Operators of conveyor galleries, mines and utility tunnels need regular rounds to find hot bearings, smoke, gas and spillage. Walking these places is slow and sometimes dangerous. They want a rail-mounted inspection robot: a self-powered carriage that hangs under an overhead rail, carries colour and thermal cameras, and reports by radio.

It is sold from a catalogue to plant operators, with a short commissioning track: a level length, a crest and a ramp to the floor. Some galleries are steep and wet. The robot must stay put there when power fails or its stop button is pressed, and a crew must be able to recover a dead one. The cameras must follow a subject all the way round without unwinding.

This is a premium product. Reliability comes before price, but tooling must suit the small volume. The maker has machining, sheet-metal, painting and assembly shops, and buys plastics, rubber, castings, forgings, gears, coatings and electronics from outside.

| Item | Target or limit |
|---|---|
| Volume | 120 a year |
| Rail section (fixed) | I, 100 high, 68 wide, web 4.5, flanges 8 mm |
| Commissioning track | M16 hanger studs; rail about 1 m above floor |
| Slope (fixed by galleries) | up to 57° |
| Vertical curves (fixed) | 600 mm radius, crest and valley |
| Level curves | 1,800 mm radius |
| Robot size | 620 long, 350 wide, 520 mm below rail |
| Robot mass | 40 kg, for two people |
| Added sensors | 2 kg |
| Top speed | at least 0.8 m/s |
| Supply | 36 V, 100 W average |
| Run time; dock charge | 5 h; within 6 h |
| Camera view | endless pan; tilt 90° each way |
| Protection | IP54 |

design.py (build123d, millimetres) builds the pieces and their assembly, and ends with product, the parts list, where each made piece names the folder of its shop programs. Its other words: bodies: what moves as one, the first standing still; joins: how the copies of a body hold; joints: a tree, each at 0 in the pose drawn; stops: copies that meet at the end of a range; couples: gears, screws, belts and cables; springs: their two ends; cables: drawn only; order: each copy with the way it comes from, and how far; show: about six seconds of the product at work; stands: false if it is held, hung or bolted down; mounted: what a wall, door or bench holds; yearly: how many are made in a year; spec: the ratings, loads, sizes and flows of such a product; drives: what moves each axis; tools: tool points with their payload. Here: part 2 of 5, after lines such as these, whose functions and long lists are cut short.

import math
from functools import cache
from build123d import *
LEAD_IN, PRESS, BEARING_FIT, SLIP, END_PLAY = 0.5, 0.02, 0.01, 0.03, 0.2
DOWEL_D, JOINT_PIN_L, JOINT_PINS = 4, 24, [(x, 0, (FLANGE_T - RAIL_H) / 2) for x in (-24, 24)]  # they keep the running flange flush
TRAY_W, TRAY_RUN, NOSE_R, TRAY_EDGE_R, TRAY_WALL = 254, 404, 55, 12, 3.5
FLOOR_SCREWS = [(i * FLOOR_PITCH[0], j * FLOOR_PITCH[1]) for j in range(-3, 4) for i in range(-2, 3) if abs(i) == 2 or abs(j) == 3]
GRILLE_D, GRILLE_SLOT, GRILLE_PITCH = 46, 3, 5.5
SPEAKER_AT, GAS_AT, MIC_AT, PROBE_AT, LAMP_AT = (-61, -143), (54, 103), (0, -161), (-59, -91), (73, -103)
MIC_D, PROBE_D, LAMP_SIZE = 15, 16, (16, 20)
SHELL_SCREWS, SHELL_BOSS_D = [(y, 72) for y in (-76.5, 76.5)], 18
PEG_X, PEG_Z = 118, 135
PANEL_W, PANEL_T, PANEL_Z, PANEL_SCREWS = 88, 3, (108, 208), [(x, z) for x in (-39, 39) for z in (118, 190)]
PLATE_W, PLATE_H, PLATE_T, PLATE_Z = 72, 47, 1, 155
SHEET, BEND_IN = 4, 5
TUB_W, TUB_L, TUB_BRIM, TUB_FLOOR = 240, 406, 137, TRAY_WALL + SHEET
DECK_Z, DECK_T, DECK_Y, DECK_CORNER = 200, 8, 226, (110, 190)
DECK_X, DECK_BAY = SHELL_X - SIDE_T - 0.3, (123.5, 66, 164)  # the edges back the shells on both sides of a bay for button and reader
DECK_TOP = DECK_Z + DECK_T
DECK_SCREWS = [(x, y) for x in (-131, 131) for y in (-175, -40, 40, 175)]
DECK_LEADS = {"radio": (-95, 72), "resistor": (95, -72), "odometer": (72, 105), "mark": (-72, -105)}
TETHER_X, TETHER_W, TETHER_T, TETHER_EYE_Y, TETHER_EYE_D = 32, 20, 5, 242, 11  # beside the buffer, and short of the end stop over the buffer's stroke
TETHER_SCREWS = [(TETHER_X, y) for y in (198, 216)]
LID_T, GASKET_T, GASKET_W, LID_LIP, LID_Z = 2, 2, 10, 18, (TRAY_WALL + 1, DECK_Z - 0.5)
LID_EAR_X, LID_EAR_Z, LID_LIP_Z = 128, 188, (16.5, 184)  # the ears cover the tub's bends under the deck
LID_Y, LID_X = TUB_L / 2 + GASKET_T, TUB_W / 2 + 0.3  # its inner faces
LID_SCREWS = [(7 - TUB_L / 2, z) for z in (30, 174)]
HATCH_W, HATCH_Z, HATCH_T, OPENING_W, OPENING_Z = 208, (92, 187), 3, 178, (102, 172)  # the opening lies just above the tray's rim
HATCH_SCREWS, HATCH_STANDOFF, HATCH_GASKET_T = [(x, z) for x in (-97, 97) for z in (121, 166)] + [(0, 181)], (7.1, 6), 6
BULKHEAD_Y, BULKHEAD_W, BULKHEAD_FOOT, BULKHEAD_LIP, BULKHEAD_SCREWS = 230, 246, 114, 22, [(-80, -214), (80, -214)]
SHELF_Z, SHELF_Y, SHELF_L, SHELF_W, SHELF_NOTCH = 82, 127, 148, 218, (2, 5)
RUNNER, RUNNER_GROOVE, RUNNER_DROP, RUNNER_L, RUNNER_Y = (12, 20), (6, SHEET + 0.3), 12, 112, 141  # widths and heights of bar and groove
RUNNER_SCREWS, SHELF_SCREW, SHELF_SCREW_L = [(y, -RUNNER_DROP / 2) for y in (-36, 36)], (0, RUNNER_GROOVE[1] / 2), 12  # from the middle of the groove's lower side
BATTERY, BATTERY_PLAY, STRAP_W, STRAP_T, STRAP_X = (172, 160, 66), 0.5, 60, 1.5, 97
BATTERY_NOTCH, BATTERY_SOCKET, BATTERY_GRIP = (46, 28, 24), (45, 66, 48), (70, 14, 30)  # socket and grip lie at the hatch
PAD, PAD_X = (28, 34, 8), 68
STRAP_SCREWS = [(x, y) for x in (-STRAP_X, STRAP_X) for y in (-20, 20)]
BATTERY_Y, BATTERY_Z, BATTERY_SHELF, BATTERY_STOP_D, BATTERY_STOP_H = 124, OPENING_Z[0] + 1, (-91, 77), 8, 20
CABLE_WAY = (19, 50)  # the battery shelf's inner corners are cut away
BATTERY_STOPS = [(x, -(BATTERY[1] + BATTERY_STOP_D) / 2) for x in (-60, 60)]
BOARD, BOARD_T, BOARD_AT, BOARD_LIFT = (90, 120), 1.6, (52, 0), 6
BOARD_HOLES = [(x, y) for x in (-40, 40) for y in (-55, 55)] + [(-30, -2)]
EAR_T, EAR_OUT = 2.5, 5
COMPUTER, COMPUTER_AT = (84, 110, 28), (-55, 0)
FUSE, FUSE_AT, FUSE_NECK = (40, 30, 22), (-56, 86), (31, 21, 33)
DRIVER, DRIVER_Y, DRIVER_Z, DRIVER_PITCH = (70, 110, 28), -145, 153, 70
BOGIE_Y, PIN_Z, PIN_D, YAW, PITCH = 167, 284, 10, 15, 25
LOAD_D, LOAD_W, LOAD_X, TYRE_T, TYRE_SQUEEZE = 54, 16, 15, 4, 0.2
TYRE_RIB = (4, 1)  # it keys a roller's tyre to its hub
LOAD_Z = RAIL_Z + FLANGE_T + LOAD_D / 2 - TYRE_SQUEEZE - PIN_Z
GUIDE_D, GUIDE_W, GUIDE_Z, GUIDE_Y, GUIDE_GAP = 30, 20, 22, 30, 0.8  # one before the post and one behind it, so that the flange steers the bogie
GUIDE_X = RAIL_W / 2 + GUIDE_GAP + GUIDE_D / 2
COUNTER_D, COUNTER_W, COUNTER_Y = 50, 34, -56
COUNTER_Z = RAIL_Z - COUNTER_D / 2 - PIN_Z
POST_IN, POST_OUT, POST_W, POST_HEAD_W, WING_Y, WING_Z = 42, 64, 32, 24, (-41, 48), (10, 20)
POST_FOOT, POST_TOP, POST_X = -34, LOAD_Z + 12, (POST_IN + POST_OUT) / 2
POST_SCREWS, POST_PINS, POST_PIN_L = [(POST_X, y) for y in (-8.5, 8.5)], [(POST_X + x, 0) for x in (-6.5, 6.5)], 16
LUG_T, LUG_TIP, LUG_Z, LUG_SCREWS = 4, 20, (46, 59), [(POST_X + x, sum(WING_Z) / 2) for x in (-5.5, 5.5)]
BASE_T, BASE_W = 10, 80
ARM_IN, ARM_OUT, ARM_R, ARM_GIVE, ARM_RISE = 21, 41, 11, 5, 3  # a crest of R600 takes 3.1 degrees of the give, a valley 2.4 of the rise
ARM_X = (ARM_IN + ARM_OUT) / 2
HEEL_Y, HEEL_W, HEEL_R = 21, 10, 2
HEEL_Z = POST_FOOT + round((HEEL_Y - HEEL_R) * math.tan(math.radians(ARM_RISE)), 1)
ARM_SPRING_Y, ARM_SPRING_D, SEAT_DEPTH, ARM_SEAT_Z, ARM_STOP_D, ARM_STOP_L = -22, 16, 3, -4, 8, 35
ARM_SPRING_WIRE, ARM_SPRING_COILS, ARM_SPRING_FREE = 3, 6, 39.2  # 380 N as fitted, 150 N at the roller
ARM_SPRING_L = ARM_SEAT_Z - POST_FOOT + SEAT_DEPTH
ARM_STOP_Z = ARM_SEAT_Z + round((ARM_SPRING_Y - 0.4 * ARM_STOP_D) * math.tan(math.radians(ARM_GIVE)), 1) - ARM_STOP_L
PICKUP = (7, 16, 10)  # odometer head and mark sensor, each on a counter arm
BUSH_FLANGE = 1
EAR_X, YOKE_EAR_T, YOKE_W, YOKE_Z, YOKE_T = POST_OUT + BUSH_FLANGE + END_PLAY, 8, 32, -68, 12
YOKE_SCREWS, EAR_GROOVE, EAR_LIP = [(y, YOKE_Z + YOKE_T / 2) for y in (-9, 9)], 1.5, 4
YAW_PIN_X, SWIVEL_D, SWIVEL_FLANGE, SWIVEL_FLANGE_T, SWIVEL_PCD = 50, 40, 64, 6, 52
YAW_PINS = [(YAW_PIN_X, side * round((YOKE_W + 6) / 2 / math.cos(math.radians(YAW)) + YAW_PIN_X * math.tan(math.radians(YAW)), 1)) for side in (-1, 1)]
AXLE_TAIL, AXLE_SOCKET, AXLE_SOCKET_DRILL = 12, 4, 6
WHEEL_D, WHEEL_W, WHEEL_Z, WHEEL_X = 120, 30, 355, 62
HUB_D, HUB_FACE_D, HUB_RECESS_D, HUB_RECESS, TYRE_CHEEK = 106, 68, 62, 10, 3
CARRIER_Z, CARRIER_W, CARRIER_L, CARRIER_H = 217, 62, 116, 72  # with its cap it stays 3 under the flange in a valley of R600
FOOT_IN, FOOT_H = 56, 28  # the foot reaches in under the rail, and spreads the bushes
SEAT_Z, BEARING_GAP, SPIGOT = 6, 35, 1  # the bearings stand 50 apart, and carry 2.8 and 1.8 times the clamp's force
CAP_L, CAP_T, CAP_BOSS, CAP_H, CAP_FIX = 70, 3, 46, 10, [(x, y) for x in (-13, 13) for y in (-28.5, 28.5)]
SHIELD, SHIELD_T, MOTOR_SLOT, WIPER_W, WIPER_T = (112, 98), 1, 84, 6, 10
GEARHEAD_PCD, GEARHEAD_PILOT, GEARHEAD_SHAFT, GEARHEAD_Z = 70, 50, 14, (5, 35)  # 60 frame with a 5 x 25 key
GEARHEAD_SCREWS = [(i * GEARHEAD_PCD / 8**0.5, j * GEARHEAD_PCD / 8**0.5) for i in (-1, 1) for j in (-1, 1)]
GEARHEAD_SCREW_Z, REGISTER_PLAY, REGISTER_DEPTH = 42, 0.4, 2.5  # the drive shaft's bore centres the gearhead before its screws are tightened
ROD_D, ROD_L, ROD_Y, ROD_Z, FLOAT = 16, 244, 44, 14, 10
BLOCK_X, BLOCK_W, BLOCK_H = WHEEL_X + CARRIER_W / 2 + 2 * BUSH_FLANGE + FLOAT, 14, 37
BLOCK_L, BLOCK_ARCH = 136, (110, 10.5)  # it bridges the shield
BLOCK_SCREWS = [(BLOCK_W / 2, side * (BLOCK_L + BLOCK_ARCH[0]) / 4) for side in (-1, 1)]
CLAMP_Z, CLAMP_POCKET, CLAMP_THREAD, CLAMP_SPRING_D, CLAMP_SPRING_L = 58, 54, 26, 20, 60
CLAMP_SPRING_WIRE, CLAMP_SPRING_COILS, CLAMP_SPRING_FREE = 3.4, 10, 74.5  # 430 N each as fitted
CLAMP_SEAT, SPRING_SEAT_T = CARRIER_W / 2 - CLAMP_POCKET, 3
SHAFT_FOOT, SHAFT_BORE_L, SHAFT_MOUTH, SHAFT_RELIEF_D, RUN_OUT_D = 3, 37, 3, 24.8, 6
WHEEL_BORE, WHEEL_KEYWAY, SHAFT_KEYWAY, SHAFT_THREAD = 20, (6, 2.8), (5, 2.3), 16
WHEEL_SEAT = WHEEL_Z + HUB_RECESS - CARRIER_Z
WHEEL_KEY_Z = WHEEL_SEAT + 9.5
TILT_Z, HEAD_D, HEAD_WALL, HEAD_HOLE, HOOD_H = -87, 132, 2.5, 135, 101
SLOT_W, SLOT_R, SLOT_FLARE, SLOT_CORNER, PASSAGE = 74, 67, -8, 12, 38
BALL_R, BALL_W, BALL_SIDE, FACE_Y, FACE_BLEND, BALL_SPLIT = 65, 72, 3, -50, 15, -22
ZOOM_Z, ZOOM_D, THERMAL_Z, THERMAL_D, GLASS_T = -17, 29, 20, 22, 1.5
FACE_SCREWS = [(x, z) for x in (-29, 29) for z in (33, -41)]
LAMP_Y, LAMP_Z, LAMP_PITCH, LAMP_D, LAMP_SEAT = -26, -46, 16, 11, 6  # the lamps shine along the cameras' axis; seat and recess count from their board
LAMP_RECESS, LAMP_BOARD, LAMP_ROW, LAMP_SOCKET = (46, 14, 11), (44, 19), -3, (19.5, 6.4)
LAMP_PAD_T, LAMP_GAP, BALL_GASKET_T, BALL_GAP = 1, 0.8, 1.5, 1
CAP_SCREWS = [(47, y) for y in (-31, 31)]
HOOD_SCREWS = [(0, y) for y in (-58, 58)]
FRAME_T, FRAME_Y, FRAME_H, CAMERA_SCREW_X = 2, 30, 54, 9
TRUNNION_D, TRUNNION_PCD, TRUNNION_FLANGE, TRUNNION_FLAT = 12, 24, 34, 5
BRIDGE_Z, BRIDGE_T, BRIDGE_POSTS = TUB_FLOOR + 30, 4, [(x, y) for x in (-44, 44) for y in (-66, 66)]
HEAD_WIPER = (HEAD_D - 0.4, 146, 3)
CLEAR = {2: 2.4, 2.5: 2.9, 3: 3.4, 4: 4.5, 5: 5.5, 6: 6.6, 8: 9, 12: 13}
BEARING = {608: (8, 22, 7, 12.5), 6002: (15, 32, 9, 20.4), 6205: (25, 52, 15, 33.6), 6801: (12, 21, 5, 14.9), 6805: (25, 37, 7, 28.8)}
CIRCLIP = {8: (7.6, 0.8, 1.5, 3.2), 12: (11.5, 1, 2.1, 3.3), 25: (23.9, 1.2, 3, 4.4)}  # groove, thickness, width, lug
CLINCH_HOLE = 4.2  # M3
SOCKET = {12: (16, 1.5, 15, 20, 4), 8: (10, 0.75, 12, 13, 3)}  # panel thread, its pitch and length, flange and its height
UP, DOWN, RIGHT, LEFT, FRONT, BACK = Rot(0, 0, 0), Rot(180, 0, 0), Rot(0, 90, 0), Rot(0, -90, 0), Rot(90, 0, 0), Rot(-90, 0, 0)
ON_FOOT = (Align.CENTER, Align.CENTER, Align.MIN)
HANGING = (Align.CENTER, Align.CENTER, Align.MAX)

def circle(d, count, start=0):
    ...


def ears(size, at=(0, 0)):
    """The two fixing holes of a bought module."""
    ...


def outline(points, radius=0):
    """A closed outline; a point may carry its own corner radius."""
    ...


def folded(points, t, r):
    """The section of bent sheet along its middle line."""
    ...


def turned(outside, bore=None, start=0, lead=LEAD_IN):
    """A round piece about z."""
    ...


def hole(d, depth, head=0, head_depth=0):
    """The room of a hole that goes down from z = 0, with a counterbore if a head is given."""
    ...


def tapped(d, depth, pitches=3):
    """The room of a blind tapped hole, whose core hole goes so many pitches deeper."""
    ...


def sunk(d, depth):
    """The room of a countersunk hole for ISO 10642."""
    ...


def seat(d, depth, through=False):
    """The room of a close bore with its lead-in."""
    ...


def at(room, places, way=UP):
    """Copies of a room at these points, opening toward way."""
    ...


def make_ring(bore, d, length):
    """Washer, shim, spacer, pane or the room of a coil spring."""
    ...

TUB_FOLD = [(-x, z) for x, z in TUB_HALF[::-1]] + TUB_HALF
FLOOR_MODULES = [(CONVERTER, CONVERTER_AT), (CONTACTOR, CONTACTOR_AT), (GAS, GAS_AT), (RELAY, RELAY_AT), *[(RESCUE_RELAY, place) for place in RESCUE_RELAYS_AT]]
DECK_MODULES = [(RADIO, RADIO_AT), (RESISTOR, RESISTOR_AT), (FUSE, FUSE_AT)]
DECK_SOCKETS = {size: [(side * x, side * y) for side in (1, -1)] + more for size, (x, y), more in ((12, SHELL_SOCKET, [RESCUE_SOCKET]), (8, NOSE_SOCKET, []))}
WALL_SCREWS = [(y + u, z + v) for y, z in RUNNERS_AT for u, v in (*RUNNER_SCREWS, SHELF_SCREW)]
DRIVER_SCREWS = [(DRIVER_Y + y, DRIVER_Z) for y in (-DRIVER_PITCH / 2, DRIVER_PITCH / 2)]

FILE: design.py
def make_chassis_tub():
    with BuildPart() as tub:
        with BuildSketch(Plane.XZ):
            add(folded(TUB_FOLD, SHEET, BEND_IN))
        extrude(amount=TUB_L / 2, both=True)
        with BuildSketch():
            Circle(HEAD_HOLE / 2 + 1)
            for d, places in ((GRILLE_D - 2, [SPEAKER_AT, GAS_AT]), (MIC_D + 0.4, [MIC_AT]), (PROBE_D + 0.4, [PROBE_AT]),
                              (3, FLOOR_SCREWS + [p for module in FLOOR_MODULES for p in ears(*module)])):
                with Locations(places):
                    Circle(d / 2)
            with Locations(LAMP_AT):
                RectangleRounded(LAMP_SIZE[0] + 0.4, LAMP_SIZE[1] + 0.4, 1)
        extrude(amount=TUB_FLOOR, mode=Mode.SUBTRACT)
        add(at(sunk(3, SHEET), [(x, y, TRAY_WALL) for x, y in BRIDGE_POSTS], DOWN), mode=Mode.SUBTRACT)
        with BuildSketch(Plane.YZ):  # the screws of runners, shelves, drivers, shells and lids
            for d, places in ((CLEAR[4], WALL_SCREWS + DRIVER_SCREWS), (4, SHELL_SCREWS), (3, [(end * y, z) for y, z in LID_SCREWS for end in (-1, 1)])):
                with Locations(places):
                    Circle(d / 2)
        extrude(amount=TUB_W / 2, both=True, mode=Mode.SUBTRACT)
        add(at(hole(4, SHEET), [(x, y, DECK_Z) for x, y in DECK_SCREWS]), mode=Mode.SUBTRACT)
    return tub.part


BOARD_SCREWS = [(BOARD_AT[0] + x, BOARD_AT[1] + y) for x, y in BOARD_HOLES]


def make_shelf_runner():
    """A grooved bar against the tub's left wall; the shelf lies on z = 0."""
    w, h = RUNNER
    with BuildPart() as runner:
        with BuildSketch(Plane.XZ):
            with Locations((0, -RUNNER_DROP)):
                Rectangle(w, h, align=Align.MIN)
            with Locations((w, 0)):
                Rectangle(*RUNNER_GROOVE, align=(Align.MAX, Align.MIN), mode=Mode.SUBTRACT)
        extrude(amount=RUNNER_L / 2, both=True)
        add(at(hole(4, w), [(0, y, z) for y, z in (*RUNNER_SCREWS, SHELF_SCREW)], LEFT), mode=Mode.SUBTRACT)
    return runner.part


def shelf(half, runners_y, holes):
    """It slides into the grooves of two runners with all that it carries; a set screw from outside enters the notch in each edge."""
    with BuildPart() as sheet:
        with BuildSketch():
            add(outline(half + [(-x, y) for x, y in half[::-1]], 4))
            with Locations([(side * SHELF_W / 2, runners_y) for side in (-1, 1)]):
                Rectangle(2 * SHELF_NOTCH[0], SHELF_NOTCH[1], mode=Mode.SUBTRACT)
            for d, places in holes:
                with Locations(places):
                    Circle(d / 2, mode=Mode.SUBTRACT)
        extrude(amount=SHEET)
    return sheet.part


def make_shelf():
    return shelf([(SHELF_W / 2, end * SHELF_L / 2) for end in (-1, 1)], SHELF_Y - RUNNER_Y, [(3, BOARD_SCREWS + ears(COMPUTER, COMPUTER_AT))])


def make_battery_shelf():
    (inner, outer), x = BATTERY_SHELF, SHELF_W / 2
    half = [(x - CABLE_WAY[0], inner), (x - CABLE_WAY[0], inner + CABLE_WAY[1]), (x, inner + CABLE_WAY[1]), (x, outer)]
    return shelf(half, RUNNER_Y - BATTERY_Y, [(4, STRAP_SCREWS), (CLEAR[4], BATTERY_STOPS)])


LID_HALF = [(LID_X + LID_T / 2, -LID_Y - LID_T / 2), (LID_X + LID_T / 2, LID_LIP - LID_Y - LID_T)]
LID_FOLD = [(-x, y) for x, y in LID_HALF[::-1]] + LID_HALF


def upright(width, heights, radius):
    """A rectangle about x = 0, between two heights."""
    low, high = heights
    return outline([(-width / 2, low), (width / 2, low), (width / 2, high), (-width / 2, high)], radius)


def make_tub_lid():
    """It closes an end of the tub; its lips lie outside the walls, and stop short of the tub's bends, on which its ears press the gasket."""
    (low, high), edge, wide = LID_Z, LID_X - LID_T - 0.8, LID_X + 2 * LID_T
    half = [(edge, low, 4), (edge, LID_LIP_Z[0]), (wide, LID_LIP_Z[0]), (wide, LID_LIP_Z[1]), (edge, LID_LIP_Z[1]), (edge, high)]
    with BuildPart() as lid:
        with BuildSketch():
            add(folded(LID_FOLD, LID_T, LID_T))
        extrude(amount=high)
        with BuildSketch(Plane.XZ):
            add(outline(half + [(-p[0], *p[1:]) for p in half[::-1]]))
            add(upright(OPENING_W, OPENING_Z, 4), mode=Mode.SUBTRACT)
            with Locations(HATCH_SCREWS):
                Circle(HATCH_STANDOFF[0] / 2, mode=Mode.SUBTRACT)
        extrude(amount=BULKHEAD_Y, mode=Mode.INTERSECT)
        with BuildSketch(Plane.XZ.offset(LID_Y)):
            add(upright(2 * LID_EAR_X, (LID_EAR_Z, high), 2))
        extrude(amount=LID_T)
        for side, way in ((1, RIGHT), (-1, LEFT)):
            add(at(sunk(3, LID_T), [(side * (LID_X + LID_T), y, z) for y, z in LID_SCREWS], way), mode=Mode.SUBTRACT)
    return lid.part


def make_lid_gasket():
    """It is squeezed to GASKET_T on the tub's end, out to the brims, and its top edge presses on the deck."""
    x, low, high = LID_X - LID_T, LID_Z[0], DECK_Z + 0.5
    half = [(x, low, 7), (x, LID_EAR_Z, 2), (LID_EAR_X, LID_EAR_Z, 2), (LID_EAR_X, high)]
    with BuildPart() as gasket:
        with BuildSketch():
            add(outline(half + [(-p[0], *p[1:]) for p in half[::-1]]))
            with Locations((0, (low + high) / 2)):
                RectangleRounded(2 * (x - GASKET_W), high - low - 2 * GASKET_W, 4, mode=Mode.SUBTRACT)
        extrude(amount=GASKET_T + 1)
    return gasket.part


HATCH_Y = LID_Y + HATCH_STANDOFF[1]


def make_hatch():
    with BuildPart() as hatch:
        with BuildSketch():
            add(upright(HATCH_W, HATCH_Z, 6))
            with Locations(HATCH_SCREWS):
                Circle(CLEAR[4] / 2, mode=Mode.SUBTRACT)
        extrude(amount=HATCH_T)
    return hatch.part


def make_hatch_gasket():
    """The hatch seats on the lid's standoffs, and squeezes it by a third."""
    with BuildPart() as gasket:
        with BuildSketch():
            add(upright(HATCH_W, HATCH_Z, 6))
            add(upright(OPENING_W, OPENING_Z, 4), mode=Mode.SUBTRACT)
            with Locations(HATCH_SCREWS):
                Circle(HATCH_STANDOFF[0] / 2, mode=Mode.SUBTRACT)
        extrude(amount=HATCH_GASKET_T)
    return gasket.part


def make_head_wiper():
    """A felt ring on the tub's floor, in which the hood turns."""
    return make_ring(*HEAD_WIPER)


BULKHEAD_FOLD = [(-BULKHEAD_Y + SHEET / 2, BULKHEAD_FOOT - 2), (-BULKHEAD_Y + SHEET / 2, DECK_Z - SHEET / 2), (-BULKHEAD_Y + BULKHEAD_LIP, DECK_Z - SHEET / 2)]


def make_bulkhead():
    with BuildPart() as bulkhead:
        with BuildSketch(Plane.YZ):
            add(folded(BULKHEAD_FOLD, SHEET, BEND_IN))
        extrude(amount=BULKHEAD_W / 2, both=True)
        with BuildSketch(Plane.XZ.offset(BULKHEAD_Y)):
            with Locations((0, PLATE_Z)):
                RectangleRounded(PLATE_W - 4, PLATE_H + 10, 4)
            with Locations(PANEL_SCREWS + [(PEG_X, PEG_Z)]):
                Circle(4 / 2)
        extrude(amount=-SHEET, mode=Mode.SUBTRACT)
        with BuildSketch(Plane.XZ.offset(BULKHEAD_Y)):  # the lower corners clear the shells' sills
            with Locations([(x * BULKHEAD_W / 2, BULKHEAD_FOOT) for x in (-1, 1)]):
                Rectangle(BULKHEAD_W - PANEL_W, 6)
        extrude(amount=-SHEET, mode=Mode.SUBTRACT)
        add(at(hole(4, SHEET), [(x, y, DECK_Z) for x, y in BULKHEAD_SCREWS]), mode=Mode.SUBTRACT)
    return bulkhead.part


SWIVEL_SCREWS = circle(SWIVEL_PCD, 4, 45)


def make_deck():
    """The top of the closed case; it is bedded on the tub's brims in sealant."""
    bay_x, bay_from, bay_to = DECK_BAY
    half = [(DECK_CORNER[0], -DECK_Y), (DECK_X, -DECK_CORNER[1]), (DECK_X, bay_from), (bay_x, bay_from), (bay_x, bay_to), (DECK_X, bay_to), (DECK_X, DECK_CORNER[1]), (DECK_CORNER[0], DECK_Y)]
    with BuildPart() as deck:
        with BuildSketch():
            add(outline(half + [(-x, -y) for x, y in half], 4))
            for side in (-1, 1):
                with Locations((side * WHEEL_X, 0)):
                    RectangleRounded(MOTOR_SLOT, MOTOR_SLOT, 6, mode=Mode.SUBTRACT)
                for d, places in ((5, SWIVEL_SCREWS), (6 - PRESS, YAW_PINS)):
                    with Locations((0, side * BOGIE_Y)), Locations(places):
                        Circle(d / 2, mode=Mode.SUBTRACT)
            bulkheads = [(x, end * y) for x, y in BULKHEAD_SCREWS for end in (-1, 1)]
            blocks = [(side * (BLOCK_X + x), y) for x, y in BLOCK_SCREWS for side in (-1, 1)]
            for d, places in ((CLEAR[4], DECK_SCREWS + bulkheads), (6, blocks), (12, list(DECK_LEADS.values())), (3, [p for module in DECK_MODULES for p in ears(*module)])):
                with Locations(places):
                    Circle(d / 2, mode=Mode.SUBTRACT)
            for d, places in ((5, TETHER_SCREWS), *[(SOCKET[size][0], places) for size, places in DECK_SOCKETS.items()]):
                with Locations(places):
                    Circle(d / 2, mode=Mode.SUBTRACT)
            with Locations(FUSE_AT):
                RectangleRounded(FUSE_NECK[0] + 1, FUSE_NECK[1] + 1, 3, mode=Mode.SUBTRACT)
        extrude(amount=DECK_T)
        add(at(seat(SWIVEL_D, DECK_T), [(0, y, 0) for y in (-BOGIE_Y, BOGIE_Y)], DOWN), mode=Mode.SUBTRACT)
    return deck.part


def make_tether_lug():
    """A line to a hanger or a winch is hooked in here before the brakes are lifted or the clamp is slackened."""
    first = TETHER_SCREWS[0][1]
    with BuildPart() as lug:
        with BuildSketch():
            with Locations((TETHER_X, (first + TETHER_EYE_Y) / 2)):
                SlotCenterToCenter(TETHER_EYE_Y - first, TETHER_W, rotation=90)
            for d, places in ((CLEAR[5], TETHER_SCREWS), (TETHER_EYE_D, [(TETHER_X, TETHER_EYE_Y)])):
                with Locations(places):
                    Circle(d / 2, mode=Mode.SUBTRACT)
        extrude(amount=TETHER_T)
    return lug.part


def make_slot_wiper():
    """A felt kerb round a motor's slot; the shield squeezes it by a fifth, and slides on it."""
    with BuildPart() as wiper:
        with BuildSketch():
            RectangleRounded(MOTOR_SLOT + 2 * WIPER_W, MOTOR_SLOT + 2 * WIPER_W, 6 + WIPER_W)
            RectangleRounded(MOTOR_SLOT, MOTOR_SLOT, 6, mode=Mode.SUBTRACT)
        extrude(amount=WIPER_T)
    return wiper.part


def make_slot_shield():
    """Clamped between gearhead and carrier, it covers the deck's slot over the whole float."""
    with BuildPart() as shield:
        with BuildSketch():
            RectangleRounded(*SHIELD, 6)
            Circle(GEARHEAD_PILOT / 2 + 0.2, mode=Mode.SUBTRACT)
            with Locations(GEARHEAD_SCREWS):
                Circle(CLEAR[5] / 2, mode=Mode.SUBTRACT)
        extrude(amount=SHIELD_T)
    return shield.part


STRAP_SIDE = BATTERY[0] / 2 + BATTERY_PLAY + STRAP_T / 2
STRAP_HALF = [(STRAP_SIDE, BATTERY[2] + BATTERY_PLAY + STRAP_T / 2), (STRAP_SIDE, STRAP_T / 2), (STRAP_X + 6, STRAP_T / 2)]
STRAP_FOLD = [(-x, z) for x, z in STRAP_HALF[::-1]] + STRAP_HALF


def make_battery_strap():
    """A hoop through which the battery slides."""
    with BuildPart() as strap:
        with BuildSketch(Plane.XZ):
            add(folded(STRAP_FOLD, STRAP_T, STRAP_T))
        extrude(amount=STRAP_W / 2, both=True)
        add(at(hole(CLEAR[4], STRAP_T), [(x, y, STRAP_T) for x, y in STRAP_SCREWS]), mode=Mode.SUBTRACT)
    return strap.part


def make_battery_pad():
    """Firm foam on the rear hatch; squeezed to 7, it holds the battery against its stops."""
    with BuildPart() as pad:
        with BuildSketch():
            RectangleRounded(*PAD[:2], 4)
        extrude(amount=PAD[2])
    return pad.part


def make_battery():
    _, length, h = BATTERY
    with BuildPart() as pack:
        Box(*BATTERY, align=ON_FOOT)
        fillet(pack.edges(), 4)
        with Locations((BATTERY_SOCKET[0], length / 2, h)):
            Box(*BATTERY_NOTCH, align=(Align.CENTER, Align.MAX, Align.MAX), mode=Mode.SUBTRACT)
        with Locations(BATTERY_SOCKET):
            Box(30, 16, 14, align=HANGING)  # keyed power and signal socket
        with Locations((-BATTERY_GRIP[0] / 4, length / 2, h / 2)):
            Box(*BATTERY_GRIP, align=(Align.CENTER, Align.MAX, Align.CENTER), mode=Mode.SUBTRACT)
            Box(BATTERY_GRIP[0], 3, 8, align=(Align.CENTER, Align.MAX, Align.MIN))
    return pack.part


def make_module(size, fins=0):
    """A bought module with two fixing ears and a keyed socket on top."""
    w, length, h = size
    with BuildPart() as module:
        Box(w, length, h - 4, align=ON_FOOT)
        fillet(module.edges().filter_by(Axis.Z), 3)
        with BuildSketch():
            RectangleRounded(min(w, 16), length + 4 * EAR_OUT, 3)
            with Locations(ears(size)):
                Circle(CLEAR[3] / 2, mode=Mode.SUBTRACT)
        extrude(amount=EAR_T)
        with Locations((0, length / 2 - 8, h - 4)):
            Box(0.6 * w, 10, 4, align=ON_FOOT)
        if fins:
            with Locations((0, -9, h - 4)), GridLocations((w - 8) / (fins - 1), 0, fins, 1):
                Box(2, length - 24, 4, align=ON_FOOT)
    return module.part


def make_fuse_holder():
    """It is sealed on the deck, under the open roof; its cover unclips, and its leads leave the neck below the deck."""
    w, length, h = FUSE
    with BuildPart() as holder:
        with BuildSketch():
            RectangleRounded(*FUSE_NECK[:2], 3)
        extrude(amount=-FUSE_NECK[2])
        for inset, low, high in ((1, 0, h), (0, 0, 4), (0, 5, h - 1)):
            with BuildSketch(Plane.XY.offset(low)):
                RectangleRounded(w - 2 * inset, length - 2 * inset, 4 - inset)
            extrude(amount=high - low)
        with BuildSketch():
            RectangleRounded(16, length + 4 * EAR_OUT, 3)
            with Locations(ears(FUSE)):
                Circle(CLEAR[3] / 2, mode=Mode.SUBTRACT)
        extrude(amount=EAR_T)
    return holder.part


def make_servo_driver():
    with BuildPart() as driver:
        Box(*DRIVER, align=ON_FOOT)
        fillet(driver.edges().filter_by(Axis.Z), 3)
        with Locations((0, DRIVER[1] / 2, 16)), GridLocations(22, 0, 3, 1):
            Box(18, 12, 12)  # keyed sockets: supply, motor, signals with safe torque off
        add(at(hole(4, 8), [(0, y, 0) for y in (-DRIVER_PITCH / 2, DRIVER_PITCH / 2)], DOWN), mode=Mode.SUBTRACT)
    return driver.part


def make_control_board():
    with BuildPart() as board:
        with BuildSketch():
            RectangleRounded(*BOARD, 3)
            with Locations(BOARD_HOLES):
                Circle(3.2 / 2, mode=Mode.SUBTRACT)
        extrude(amount=BOARD_T)
    return board.part


def make_speaker():
    return turned([(50, 3), (40, 8), (24, 16)], lead=0)


def make_floor_sensor(d, drop):
    """It hangs through both floors from a collar on the tub."""
    return turned([(d, 0), (d + 6, 2), (d - 4, 10)], start=-TUB_FLOOR - drop)


def make_status_lamp():
    with BuildPart() as lamp:
        Box(*LAMP_SIZE, TUB_FLOOR + 2, align=HANGING)
        fillet(lamp.edges().filter_by(Axis.Z), 1.5)
        Box(LAMP_SIZE[0] + 6, LAMP_SIZE[1] + 6, 6, align=ON_FOOT)
    return lamp.part


# ---------------------------------------------------------------- bogies


def make_post():
    """A cross: the load roller's axle goes through its head, and a guide roller stands on each wing."""
    (low, high), thick = WING_Z, POST_OUT - POST_IN

    def half(side, wing):
        neck, head = side * POST_W / 2, side * POST_HEAD_W / 2
        return [(neck, POST_FOOT), (neck, low, 5.5), (wing, low), (wing, high), (head, high, 5.5), (head, POST_TOP, 3)]

    with BuildPart() as post:
        with BuildSketch(Plane.YZ.offset(POST_IN)):
            add(outline(half(1, WING_Y[1]) + half(-1, WING_Y[0])[::-1]))
        extrude(amount=thick)
        add(at(seat(8, thick, True), [(POST_OUT, 0, LOAD_Z)], RIGHT) + at(seat(PIN_D + 2, thick, True), [(POST_OUT, 0, 0)], RIGHT), mode=Mode.SUBTRACT)
        add(at(seat(8, high - low, True), [(GUIDE_X, y, high) for y in (-GUIDE_Y, GUIDE_Y)]), mode=Mode.SUBTRACT)
        add(at(tapped(6, 14), [(x, y, POST_FOOT) for x, y in POST_SCREWS], DOWN), mode=Mode.SUBTRACT)
        add(at(seat(DOWEL_D + SLIP, POST_PIN_L - BASE_T + 2), [(x, y, POST_FOOT) for x, y in POST_PINS], DOWN), mode=Mode.SUBTRACT)
        add(at(tapped(5, 10), [(x, WING_Y[1], z) for x, z in LUG_SCREWS], BACK), mode=Mode.SUBTRACT)
    return post.part


def make_catch_lug():
    """It reaches over the flange, and holds the robot if a roller fails."""
    low, (tip, high), back = WING_Z[0] - 2, LUG_Z, POST_OUT + 1
    with BuildPart() as lug:
        with BuildSketch():
            add(outline([(back, low), (back, high), (LUG_TIP, high), (LUG_TIP, tip), (POST_IN - 0.5, tip, 4), (POST_IN - 0.5, low)], 2))
            with Locations(LUG_SCREWS):
                Circle(CLEAR[5] / 2, mode=Mode.SUBTRACT)
        extrude(amount=LUG_T)
    return lug.part


def make_cradle_base():
    """Its top lies on z = 0; its underside meets the yoke bar at each end of the pitch."""
    with BuildPart() as base:
        with BuildSketch():
            RectangleRounded(2 * POST_OUT, BASE_W, 6)
        extrude(amount=-BASE_T)
        for side in (-1, 1):
            add(at(hole(CLEAR[6], BASE_T, 11, 6), [(side * x, y, -BASE_T) for x, y in POST_SCREWS], DOWN), mode=Mode.SUBTRACT)
            add(at(hole(DOWEL_D - PRESS, BASE_T), [(side * x, y, 0) for x, y in POST_PINS]), mode=Mode.SUBTRACT)
            add(at(hole(ARM_STOP_D + 0.1, POST_FOOT - ARM_STOP_Z, ARM_SPRING_D + 1, SEAT_DEPTH), [(side * ARM_X, side * ARM_SPRING_Y, 0)]), mode=Mode.SUBTRACT)
    return base.part


def make_counter_arm():
    """Off the rail its heel stands on the base, and keeps the roller within 3 of its place, so that the rail's end rolls in."""
    tip = COUNTER_Y - ARM_R
    heel = [(HEEL_Y - HEEL_W - 4, -ARM_R, 7.5), (HEEL_Y - HEEL_W, HEEL_Z, HEEL_R), (HEEL_Y, HEEL_Z, HEEL_R), (HEEL_Y, -ARM_R, 10)]
    with BuildPart() as arm:
        with BuildSketch(Plane.YZ.offset(ARM_IN)):
            add(outline([*heel, (ARM_R, ARM_R, 10), (COUNTER_Y + ARM_R, COUNTER_Z + 10, 10), (tip, COUNTER_Z + 10, 9), (tip, COUNTER_Z - 10, 9), (ARM_SPRING_Y - 12, -ARM_R, 10)]))
        extrude(amount=ARM_OUT - ARM_IN)
        for d, y, z in ((PIN_D + 2, 0, 0), (8, COUNTER_Y, COUNTER_Z)):
            add(at(seat(d, ARM_OUT - ARM_IN, True), [(ARM_OUT, y, z)], RIGHT), mode=Mode.SUBTRACT)
        add(at(hole(ARM_SPRING_D + 1, ARM_SEAT_Z + ARM_R), [(ARM_X, ARM_SPRING_Y, -ARM_R)], DOWN), mode=Mode.SUBTRACT)
    return arm.part


def make_arm_spring():
    return make_ring(ARM_SPRING_D - 2 * ARM_SPRING_WIRE, ARM_SPRING_D, ARM_SPRING_L)


def make_arm_spacer():
    return turned([(16, 2 * (ARM_IN - BUSH_FLANGE - END_PLAY))], PIN_D + 0.3)


def roller_hub(d, w, bearing, tyred=True):
    """Two bearing seats with a shoulder between them, and a groove for the tyre's rib."""
    _, seat_d, seat_w, _ = BEARING[bearing]
    groove = [(d, (w - TYRE_RIB[0]) / 2), (d - 2 * TYRE_RIB[1], (w + TYRE_RIB[0]) / 2)] if tyred else []
    return turned(groove + [(d, w)], [(seat_d - BEARING_FIT, seat_w), (seat_d - 3, w - seat_w), (seat_d - BEARING_FIT, w)])


def roller_tyre(d, w):
    rim = d / 2 - TYRE_T
    with BuildPart() as tyre:
        with BuildSketch(Plane.XZ):
            add(outline([(rim, 0), (d / 2, 0, 1), (d / 2, w, 1), (rim, w)]))
            with Locations((rim, w / 2)):
                Rectangle(2 * TYRE_RIB[1], TYRE_RIB[0])
        revolve(axis=Axis.Z)
    return tyre.part


def make_load_hub():
    return roller_hub(LOAD_D - 2 * TYRE_T, LOAD_W, 608)


def make_load_tyre():
    return roller_tyre(LOAD_D, LOAD_W)


def make_counter_hub():
    return roller_hub(COUNTER_D - 2 * TYRE_T, COUNTER_W, 608)


def make_counter_tyre():
    return roller_tyre(COUNTER_D, COUNTER_W)


def make_guide_roller():
    return roller_hub(GUIDE_D, GUIDE_W, 608, tyred=False)


def axle(w, collar, grip):
    """A roller's axle: circlip groove, seat of width w from z = 0, collar, shank and M8 thread; a key in its socket holds it against the lock nut."""
    groove, t, *_ = CIRCLIP[8]
    end = grip + AXLE_TAIL
    with BuildPart() as pin:
        add(turned([(7.99, -t - 0.1), (groove, 0), (7.99, w), (12, collar), (7.97, grip - 3), (8, end)], start=-2.5))
        add(at(hole(AXLE_SOCKET, AXLE_SOCKET_DRILL), [(0, 0, end)]), mode=Mode.SUBTRACT)
        with BuildSketch(Plane.XY.offset(end)):
            RegularPolygon(AXLE_SOCKET / 2 + 0.02, 6, major_radius=False)
        extrude(amount=-AXLE_SOCKET, mode=Mode.SUBTRACT)
    return pin.part


def make_load_axle():
    return axle(LOAD_W, POST_IN - LOAD_X, POST_OUT - LOAD_X)


def make_counter_axle():
    return axle(COUNTER_W, ARM_IN + COUNTER_W / 2, ARM_OUT + COUNTER_W / 2)


def make_guide_axle():
    return axle(GUIDE_W, GUIDE_Z + GUIDE_W - WING_Z[1], GUIDE_Z + GUIDE_W - WING_Z[0])


PIN_HALF, PIN_THREAD = EAR_X + YOKE_EAR_T, 13


def make_cross_pin():
    with BuildPart() as pin:
        add(turned([(PIN_D, PIN_HALF)], start=-PIN_HALF))
        add(at(tapped(6, PIN_THREAD), [(0, 0, PIN_HALF)]) + at(tapped(6, PIN_THREAD), [(0, 0, -PIN_HALF)], DOWN), mode=Mode.SUBTRACT)
    return pin.part


def make_yoke_ear():
    """Its groove takes the bar's end, which squares it and hangs on the lip below."""
    foot = YOKE_Z - EAR_LIP
    with BuildPart() as ear:
        with BuildSketch():
            add(outline([(-YOKE_W / 2, foot, 2), (YOKE_W / 2, foot, 2), (YOKE_W / 2, -40, 20), (11, 11, 9), (-11, 11, 9), (-YOKE_W / 2, -40, 20)]))
            with Locations(YOKE_SCREWS):
                Circle(CLEAR[5] / 2, mode=Mode.SUBTRACT)
        extrude(amount=YOKE_EAR_T)
        with Locations((0, YOKE_Z + YOKE_T / 2)):
            Box(YOKE_W, YOKE_T + 0.1, EAR_GROOVE, align=ON_FOOT, mode=Mode.SUBTRACT)
        add(at(seat(PIN_D + SLIP, YOKE_EAR_T, True), [(0, 0, YOKE_EAR_T)]), mode=Mode.SUBTRACT)
    return ear.part


SPINDLE_HEAD = (22, 3)

def make_yoke_bar():
    with BuildPart() as bar:
        Box(2 * (EAR_X + EAR_GROOVE), YOKE_W, YOKE_T, align=ON_FOOT)
        recess = SPINDLE_HEAD[1] + 0.5
        add(at(hole(SPINDLE_HEAD[0] + 1, recess), [(0, 0, YOKE_T)]) + at(seat(15, YOKE_T - recess), [(0, 0, YOKE_T - recess)]), mode=Mode.SUBTRACT)
        for side, way in ((1, RIGHT), (-1, LEFT)):
            add(at(tapped(5, 12), [(side * (EAR_X + EAR_GROOVE), y, z - YOKE_Z) for y, z in YOKE_SCREWS], way), mode=Mode.SUBTRACT)
    return bar.part


YOKE_LIFT = PIN_Z + YOKE_Z - DECK_TOP
SWIVEL_STACK, SWIVEL_COLLAR_T = 2 * BEARING[6002][2], 5


def make_swivel_spindle():
    """The deck's top lies on z = 0; M10 at the foot."""
    head = YOKE_LIFT + YOKE_T - SPINDLE_HEAD[1] - 0.5
    return turned([(10, -SWIVEL_STACK - 2), (7.6, 1 - SWIVEL_STACK), (14.99, YOKE_LIFT - 1), (15.03, head), (SPINDLE_HEAD[0], head + SPINDLE_HEAD[1])], start=-SWIVEL_STACK - 18)


def make_swivel_collar():
    return turned([(20, SWIVEL_COLLAR_T)], 10.2)


def make_swivel_spacer():
    return turned([(20, YOKE_LIFT)], 15.2)


def make_swivel_housing():
    """The deck's top lies on z = 0, and the deck rests on the flange."""
    under, bore = -DECK_T - SWIVEL_FLANGE_T, BEARING[6002][1] - BEARING_FIT
    with BuildPart() as housing:
        add(turned([(SWIVEL_D, under), (SWIVEL_FLANGE, -DECK_T), (SWIVEL_D - 0.04, 3)], [(bore, -SWIVEL_STACK - 1.3), (33.7, -SWIVEL_STACK), (bore, 0), (27, 3)], start=-SWIVEL_STACK - 4))
        add(at(hole(CLEAR[5], SWIVEL_FLANGE_T), [(x, y, -DECK_T) for x, y in SWIVEL_SCREWS]), mode=Mode.SUBTRACT)
    return housing.part


def make_pickup():
    with BuildPart() as head:
        Box(*PICKUP)
        fillet(head.edges().filter_by(Axis.X), 1)
    return head.part


# ---------------------------------------------------------------- drive


def make_carrier():
    half = CARRIER_W / 2
    with BuildPart() as carrier:
        Box(CARRIER_W, CARRIER_L, CARRIER_H, align=ON_FOOT)
        Box(FOOT_IN, CARRIER_L, FOOT_H, align=(Align.MAX, Align.CENTER, Align.MIN))
        fillet(carrier.edges().filter_by(Axis.Z).filter_by(lambda edge: abs(edge.center().X + half) > 1), 1)
        add(at(seat(BEARING[6205][1], CARRIER_H - SEAT_Z), [(0, 0, CARRIER_H)]) + at(hole(45, CARRIER_H), [(0, 0, CARRIER_H)]), mode=Mode.SUBTRACT)
        add(at(seat(GEARHEAD_PILOT + REGISTER_PLAY, REGISTER_DEPTH), [(0, 0, 0)], DOWN), mode=Mode.SUBTRACT)
        add(at(hole(CLEAR[5], CARRIER_H, 9.5, CARRIER_H - GEARHEAD_SCREW_Z), [(x, y, CARRIER_H) for x, y in GEARHEAD_SCREWS]), mode=Mode.SUBTRACT)
        add(at(tapped(4, 9), [(x, y, CARRIER_H) for x, y in CAP_FIX]), mode=Mode.SUBTRACT)
        add(at(seat(ROD_D + 2, half + FOOT_IN, True), [(half, y, ROD_Z) for y in (-ROD_Y, ROD_Y)], RIGHT), mode=Mode.SUBTRACT)
        for end, way in ((-1, FRONT), (1, BACK)):  # set screws of the rods
            add(at(hole(5, CARRIER_L / 2 - ROD_Y), [(0, end * CARRIER_L / 2, ROD_Z)], way), mode=Mode.SUBTRACT)
        add(at(hole(CLEAR[8], CARRIER_W, CLAMP_SPRING_D + 2, CLAMP_POCKET), [(half, -ROD_Y, CLAMP_Z)], RIGHT), mode=Mode.SUBTRACT)
        add(at(tapped(8, CLAMP_THREAD), [(-half, ROD_Y, CLAMP_Z)], LEFT), mode=Mode.SUBTRACT)
    return carrier.part


def make_carrier_cap():
    """It is thin where the rail's flange passes over it; only the seal's boss stands up, beside the flange."""
    with BuildPart() as cap:
        with BuildSketch():
            RectangleRounded(CARRIER_W, CAP_L, 3)
        extrude(amount=CAP_T)
        Cylinder(CAP_BOSS / 2, CAP_H, align=ON_FOOT)
        Cylinder(BEARING[6205][1] / 2 - 0.03, SPIGOT, align=HANGING)
        add(at(seat(40, CAP_H + SPIGOT), [(0, 0, CAP_H)]) + at(sunk(4, CAP_T), [(x, y, CAP_T) for x, y in CAP_FIX]), mode=Mode.SUBTRACT)
    return cap.part


def make_bearing_spacer():
    return turned([(51.8, BEARING_GAP)], 45)


SHAFT_TOP = WHEEL_SEAT + WHEEL_W - HUB_RECESS - 0.5
RUN_OUT_Z = GEARHEAD_Z[1] + 1
WHEEL_KEY = (6, 14, 3.5)  # side, length, depth in the shaft


def keyway(d, side, depth):
    with BuildSketch() as way:
        Rectangle(d / 2 + depth, side, align=(Align.MIN, Align.CENTER))
    return way.sketch


def make_drive_shaft():
    """Its hollow foot is keyed on the gearhead's shaft, inside the lower bearing; the keyway runs out into a cross hole."""
    groove, t, *_ = CIRCLIP[25]
    side, length, depth = WHEEL_KEY
    collar, relief, bore = CARRIER_H - SPIGOT, SEAT_Z + BEARING[6205][2], GEARHEAD_SHAFT + SLIP
    with BuildPart() as shaft:
        add(turned([(24.9, SEAT_Z - t - 0.1), (groove, SEAT_Z), (25 + BEARING_FIT, relief), (SHAFT_RELIEF_D, relief + BEARING_GAP), (25 + BEARING_FIT, collar),
                    (30, collar + 3), (25, WHEEL_SEAT), (WHEEL_BORE - 0.02, SHAFT_TOP)], start=SHAFT_FOOT))
        add(at(tapped(8, SHAFT_THREAD), [(0, 0, SHAFT_TOP)]) + at(hole(GEARHEAD_SHAFT - 1, SHAFT_BORE_L + 1, bore, SHAFT_BORE_L), [(0, 0, SHAFT_FOOT)], DOWN), mode=Mode.SUBTRACT)
        with Locations((0, 0, SHAFT_FOOT)):
            Cone(bore / 2 + SHAFT_MOUTH, bore / 2, SHAFT_MOUTH, align=ON_FOOT, mode=Mode.SUBTRACT)
        extrude(keyway(GEARHEAD_SHAFT, *SHAFT_KEYWAY), RUN_OUT_Z, mode=Mode.SUBTRACT)
        add(at(hole(RUN_OUT_D, SHAFT_RELIEF_D / 2), [(SHAFT_RELIEF_D / 2, 0, RUN_OUT_Z)], RIGHT), mode=Mode.SUBTRACT)
        with BuildSketch(Plane.YZ.offset(WHEEL_BORE / 2 - depth)):
            with Locations((0, WHEEL_KEY_Z)):
                SlotOverall(length, side, rotation=90)
        extrude(amount=side, mode=Mode.SUBTRACT)
    return shaft.part


def make_wheel_hub():
    """Bore 20 H7 with a keyway to DIN 6885; the rim is knurled for the tyre."""
    with BuildPart() as hub:
        add(turned([(HUB_FACE_D, TYRE_CHEEK), (HUB_D, WHEEL_W - TYRE_CHEEK), (HUB_FACE_D, WHEEL_W)], [(HUB_RECESS_D, HUB_RECESS), (WHEEL_BORE, WHEEL_W)]))
        extrude(keyway(WHEEL_BORE, *WHEEL_KEYWAY), WHEEL_W, mode=Mode.SUBTRACT)
    return hub.part


def make_wheel_tyre():
    face, rim, tread, top = HUB_FACE_D / 2, HUB_D / 2, WHEEL_D / 2, WHEEL_W - TYRE_CHEEK
    with BuildPart() as tyre:
        with BuildSketch(Plane.XZ):
            add(outline([(face, 0), (tread, 0, 3), (tread, WHEEL_W, 3), (face, WHEEL_W), (face, top), (rim, top), (rim, TYRE_CHEEK), (face, TYRE_CHEEK)]))
        revolve(axis=Axis.Z)
    return tyre.part


def make_gearmotor_case():
    """Gearhead, motor, brake and encoder, one under the other; the flange's face lies on z = 0."""
    with BuildPart() as case:
        add(turned([(54, -158), (58, -134), (50, -62), (60, 0), (GEARHEAD_PILOT - 0.02, 3)], start=-172))
        for top, length, corner in ((0, 10, 6), (-62, 72, 8)):
            with BuildSketch(Plane.XY.offset(top)):
                RectangleRounded(60, 60, corner - 1)
            extrude(amount=-length)
        with Locations((0, -30, -118)):
            Box(24, 22, 20)  # keyed socket for motor, brake and encoder
        add(at(hole(17.2, 12), [(0, 0, 3)]) + at(hole(5, 8), GEARHEAD_SCREWS), mode=Mode.SUBTRACT)
    return case.part


def make_gearmotor_shaft():
    with BuildPart() as shaft:
        add(turned([(17, GEARHEAD_Z[0]), (GEARHEAD_SHAFT - 0.02, GEARHEAD_Z[1])], start=-9))
        with BuildSketch(Plane.YZ.offset(4)):
            with Locations((0, sum(GEARHEAD_Z) / 2)):
                SlotOverall(25, 5, rotation=90)
        extrude(amount=5)
    return shaft.part


def make_clamp_spring():
    return make_ring(CLAMP_SPRING_D - 2 * CLAMP_SPRING_WIRE, CLAMP_SPRING_D, CLAMP_SPRING_L)


def make_spring_seat():
    """Its spigot centres the clamp spring, which bears on z = 0."""
    return turned([(12.6, 0), (CLAMP_SPRING_D, SPRING_SEAT_T)], 8.2, start=-4)


BLOCK_ROD_Z = CARRIER_Z + ROD_Z - DECK_TOP


def make_rod_block():
    """One stands outside each carrier; the rods, which are fast in the right carrier, slide in its bushes."""
    with BuildPart() as block:
        with BuildSketch(Plane.YZ):
            half = [(BLOCK_ARCH[0] / 2, BLOCK_ARCH[1], 5.5), (BLOCK_ARCH[0] / 2, 0), (BLOCK_L / 2, 0), (BLOCK_L / 2, BLOCK_H, 1)]
            add(outline(half + [(-p[0], *p[1:]) for p in half[::-1]]))
        extrude(amount=BLOCK_W)
        add(at(seat(ROD_D + 2, BLOCK_W, True), [(BLOCK_W, y, BLOCK_ROD_Z) for y in (-ROD_Y, ROD_Y)], RIGHT), mode=Mode.SUBTRACT)
        add(at(hole(CLEAR[6], BLOCK_H), [(x, y, BLOCK_H) for x, y in BLOCK_SCREWS]), mode=Mode.SUBTRACT)
    return block.part


def make_guide_rod():
    return turned([(ROD_D, ROD_L / 2)], start=-ROD_L / 2)


# ---------------------------------------------------------------- camera head


def slot_room(grow=0, side=0):
    """The room in which the ball tilts; its roof blends into its sides."""
    flare = SLOT_FLARE + grow * 2**0.5
    with BuildPart() as room:
        with BuildSketch(Plane.YZ) as profile:
            Circle(SLOT_R + grow)
            add(outline([(0, flare), (HEAD_D, HEAD_D + flare), (HEAD_D, -HEAD_D), (-HEAD_D, -HEAD_D), (-HEAD_D, HEAD_D + flare)]))
            fillet(profile.vertices().filter_by_position(Axis.X, -SLOT_R, SLOT_R), SLOT_CORNER / 2 - grow)
        extrude(amount=SLOT_W / 2 + side, both=True)
        fillet([e for f in room.faces().filter_by(Axis.X) for e in f.edges() if e.center().Z > SLOT_R / 2], SLOT_CORNER + side)
    return room.part


def make_hood():
    r, wall = HEAD_D / 2, 2
    with BuildPart() as hood:
        add(slot_room(HEAD_WALL, wall))
        with Locations([(side * (x + 6), y * 1.1, 0) for x, y in CAP_SCREWS for side in (-1, 1)]):
            Box(30, 18, 3, align=ON_FOOT)  # lugs for the arm caps
        with Locations([(x, y + math.copysign(2, y), SLOT_R - 21) for x, y in HOOD_SCREWS]):
            Box(10, 14, HOOD_H, align=ON_FOOT)  # ribs for the platform's screws
        Cylinder(r - 1, HOOD_H, align=ON_FOOT, mode=Mode.INTERSECT)
        add(make_ring(HEAD_D - 2 * HEAD_WALL, HEAD_D, HOOD_H))
        add(slot_room(), mode=Mode.SUBTRACT)
        Box(SLOT_W + 2 * wall + 1, PASSAGE, 2 * HOOD_H, mode=Mode.SUBTRACT)  # cheeks and tilt motor pass here
        add(at(hole(3.2, 3), [(side * x, y, 3) for x, y in CAP_SCREWS for side in (-1, 1)]), mode=Mode.SUBTRACT)
        add(at(hole(2.3, 11), [(x, y, HOOD_H) for x, y in HOOD_SCREWS]), mode=Mode.SUBTRACT)
    return hood.part


def make_arm_cap():
    r = HEAD_D / 2
    with BuildPart() as cap:
        with Locations((SLOT_W / 2 + 1, 0, 0)):
            Box(2, HEAD_D, HEAD_D)
        add(Pos(SLOT_W / 2, 0, 0) * RIGHT * make_ring(96, HEAD_D, 4))  # it fills the sharp corner under the dome
        with Locations([(x + 6, y * 1.1, 0) for x, y in CAP_SCREWS]):
            Box(30, 16, 10, align=HANGING)
        Sphere(r - 1, rotation=(0, 90, 0), mode=Mode.INTERSECT)
        add(Sphere(r, rotation=(0, 90, 0), mode=Mode.PRIVATE) - Sphere(r - HEAD_WALL, rotation=(0, 90, 0), mode=Mode.PRIVATE))
        with Locations((SLOT_W / 2, 0, 0)):
            Box(r, HEAD_D, r, align=(Align.MIN, Align.CENTER, Align.MAX), mode=Mode.INTERSECT)
        add(at(hole(PASSAGE, 3), [(SLOT_W / 2 + 3, 0, 0)], RIGHT) + at(hole(2.3, 8), CAP_SCREWS), mode=Mode.SUBTRACT)
    return cap.part


@cache
def ball_body(wall=0, side=0, face=0):
    r, front = BALL_R - wall, FACE_Y + face
    with BuildPart() as body:
        with BuildSketch() as half:
            with BuildLine():
                ThreePointArc((0, r), (r, 0), corner := (math.sqrt(r * r - front * front), front))
                Polyline(corner, (0, front), (0, r))
            make_face()
            fillet(half.vertices().sort_by(Axis.X)[-1], FACE_BLEND - wall)
        revolve(axis=Axis.Y)
        Box(BALL_W - 2 * side, 3 * BALL_R, 3 * BALL_R, mode=Mode.INTERSECT)
    return body.part


BALL_MOUTH = round(math.sqrt((BALL_R - HEAD_WALL) ** 2 - BALL_SPLIT**2))


def ball_shell(front):
    """One half of the ball as cast, with a rib for each face screw; the back's inside runs straight in from its rim, so that the core draws.

    The painted aluminium is the heat sink of cameras and lamps: it sheds their 8.3 W at about 18 K over the room.
    """
    with BuildPart() as hollow:
        add(ball_body(HEAD_WALL, BALL_SIDE, 4))
        if not front:
            Cylinder(BALL_MOUTH, 3 * BALL_R, rotation=(90, 0, 0), mode=Mode.INTERSECT)
        with BuildSketch(Plane.XZ):
            with Locations([(x + math.copysign(4, x), z) for x, z in FACE_SCREWS]):
                SlotCenterToCenter(8, 9 if front else 7)
        extrude(amount=BALL_R, both=True, mode=Mode.SUBTRACT)
        fillet([e for f in hollow.faces().filter_by(Axis.X) for e in f.edges()], 1)
    with BuildPart() as shell:
        add(ball_body() - hollow.part)
        split(bisect_by=Plane.XZ.offset(-BALL_SPLIT), keep=Keep.TOP if front else Keep.BOTTOM)
    return shell.part


TRUNNION_SCREWS = circle(TRUNNION_PCD, 3)
TRUNNION_BORE = 7
SIDES_OF_BALL = [RIGHT, Rot(0, 0, 180) * RIGHT]


def trunnion_holes(d):
    """The room for the leads and screws of both trunnions."""
    rooms = at(hole(d, 8), [(x, y, BALL_W / 2) for x, y in TRUNNION_SCREWS]) + at(hole(10, 8), [(0, 0, BALL_W / 2)])
    return [way * room for way in SIDES_OF_BALL for room in rooms]


def make_ball_back():
    with BuildPart() as back:
        add(ball_shell(False))
        add(trunnion_holes(CLEAR[3]) + at(tapped(3, 9), [(x, BALL_SPLIT, z) for x, z in FACE_SCREWS], FRONT), mode=Mode.SUBTRACT)
    return back.part


LAMP_PLANE = Pos(0, LAMP_Y, LAMP_Z - LAMP_ROW) * FRONT  # the middle of the board's front
LAMP_SCREWS = [(x * LAMP_PITCH / 2, LAMP_ROW) for x in (-1, 1)]
LAMPS = [(k * LAMP_PITCH, LAMP_ROW, LAMP_SEAT) for k in (-1, 0, 1)]
FACE_SCREW_SEAT = BALL_SPLIT - 8


def ball_rim(grow=0):
    """The section of the ball's wall at its joint."""
    with BuildSketch() as rim:
        Circle(math.sqrt(BALL_R**2 - (BALL_SPLIT - BALL_GASKET_T) ** 2) + 4 * grow)
        Rectangle(BALL_W + 8 * grow, 3 * BALL_R, mode=Mode.INTERSECT)
        with BuildSketch(mode=Mode.SUBTRACT):
            Circle(math.sqrt((BALL_R - HEAD_WALL) ** 2 - (BALL_SPLIT - BALL_GASKET_T) ** 2) - grow)
            Rectangle(BALL_W - 2 * (BALL_SIDE + grow), 3 * BALL_R, mode=Mode.INTERSECT)
    return rim.sketch


def make_ball_gasket():
    """The screws' bosses meet, and leave it BALL_GAP."""
    with BuildPart() as gasket:
        extrude(ball_rim(), BALL_GASKET_T)
    return gasket.part


def face_casting():
    w, h, floor = LAMP_RECESS
    with BuildPart() as face:
        with BuildSketch(Plane(LAMP_PLANE).offset(LAMP_GAP)):  # the block of the lamps' lenses takes their board's heat
            with Locations((0, LAMP_ROW + h / 2 + 2)):
                Rectangle(BALL_W, 2 * h, align=(Align.CENTER, Align.MAX))
        extrude(amount=LAMP_Y - FACE_Y)
        add(ball_body(1, 1, 1), mode=Mode.INTERSECT)
        add(ball_shell(True))
        extrude(Plane.XZ.offset(-BALL_SPLIT) * ball_rim(0.3), BALL_GAP, dir=(0, -1, 0), mode=Mode.SUBTRACT)
        with BuildSketch(Plane(LAMP_PLANE).offset(floor)):
            with Locations((0, LAMP_ROW)):
                SlotOverall(w, h)
        extrude(amount=LAMP_Y - FACE_Y, mode=Mode.SUBTRACT)
    return face.part


def make_ball_face():
    floor = LAMP_RECESS[2]
    with BuildPart() as face:
        add(face_casting())
        for d, z in ((ZOOM_D, ZOOM_Z), (THERMAL_D, THERMAL_Z)):
            add(at(hole(d - 3, 5), [(0, FACE_Y, z)], FRONT) + at(seat(d + 0.3, GLASS_T + 0.7), [(0, FACE_Y, z)], FRONT), mode=Mode.SUBTRACT)
        add(at(hole(CLEAR[3], 40, 6, 30), [(x, FACE_SCREW_SEAT - 30, z) for x, z in FACE_SCREWS], FRONT), mode=Mode.SUBTRACT)
        lamps = at(hole(LAMP_D - 3, floor, LAMP_D + 0.3, floor - LAMP_SEAT), [(x, y, floor) for x, y, _ in LAMPS])
        add([LAMP_PLANE * room for room in lamps + at(tapped(2, 6.5), [(x, y, LAMP_GAP) for x, y in LAMP_SCREWS], DOWN)], mode=Mode.SUBTRACT)
    return face.part


def make_lamp_lens():
    """Its rim rests on z = 0, and its cone reaches down to the LED."""
    with BuildPart() as lens:
        Cylinder(LAMP_D / 2, GLASS_T, align=ON_FOOT)
        Cone(2.3, LAMP_D / 2 - 1.7, 3.5, align=HANGING)
    return lens.part


def make_lamp_board():
    with BuildPart() as board:
        with BuildSketch():
            RectangleRounded(*LAMP_BOARD, 3)
            with Locations(LAMP_SCREWS):
                Circle(2.4 / 2, mode=Mode.SUBTRACT)
        extrude(amount=BOARD_T)
    return board.part


def make_lamp_thermal_pad():
    """Insulating gap pad of 3 W/(m K) round the LEDs; the board squeezes it to LAMP_GAP on the ball's face."""
    with BuildPart() as pad:
        with BuildSketch():
            with Locations((0, LAMP_ROW)):
                RectangleRounded(LAMP_BOARD[0], LAMP_BOARD[1] + 2 * LAMP_ROW, 3)
            for d, places in ((LAMP_D - 3, [p[:2] for p in LAMPS]), (CLEAR[2], LAMP_SCREWS)):
                with Locations(places):
                    Circle(d / 2, mode=Mode.SUBTRACT)
        extrude(amount=LAMP_PAD_T)
    return pad.part


FRAME_X = BALL_W / 2 - BALL_SIDE - FRAME_T / 2
FRAME_FOLD = [(-FRAME_X, -18), (-FRAME_X, FRAME_Y + FRAME_T / 2), (FRAME_X, FRAME_Y + FRAME_T / 2), (FRAME_X, -18)]
CAMERA_SCREWS = [(x, z) for z in (ZOOM_Z, THERMAL_Z) for x in (-CAMERA_SCREW_X, CAMERA_SCREW_X)]


def make_camera_frame():
    """It leads the cameras' heat into the ball's sides, onto which the trunnions' screws draw its legs; heat paste lies on all four faces."""
    with BuildPart() as frame:
        with BuildSketch():
            add(folded(FRAME_FOLD, FRAME_T, FRAME_T))
        extrude(amount=FRAME_H / 2, both=True)
        add(trunnion_holes(CLINCH_HOLE) + at(hole(CLEAR[3], FRAME_T), [(x, FRAME_Y, z) for x, z in CAMERA_SCREWS], FRONT), mode=Mode.SUBTRACT)
    return frame.part
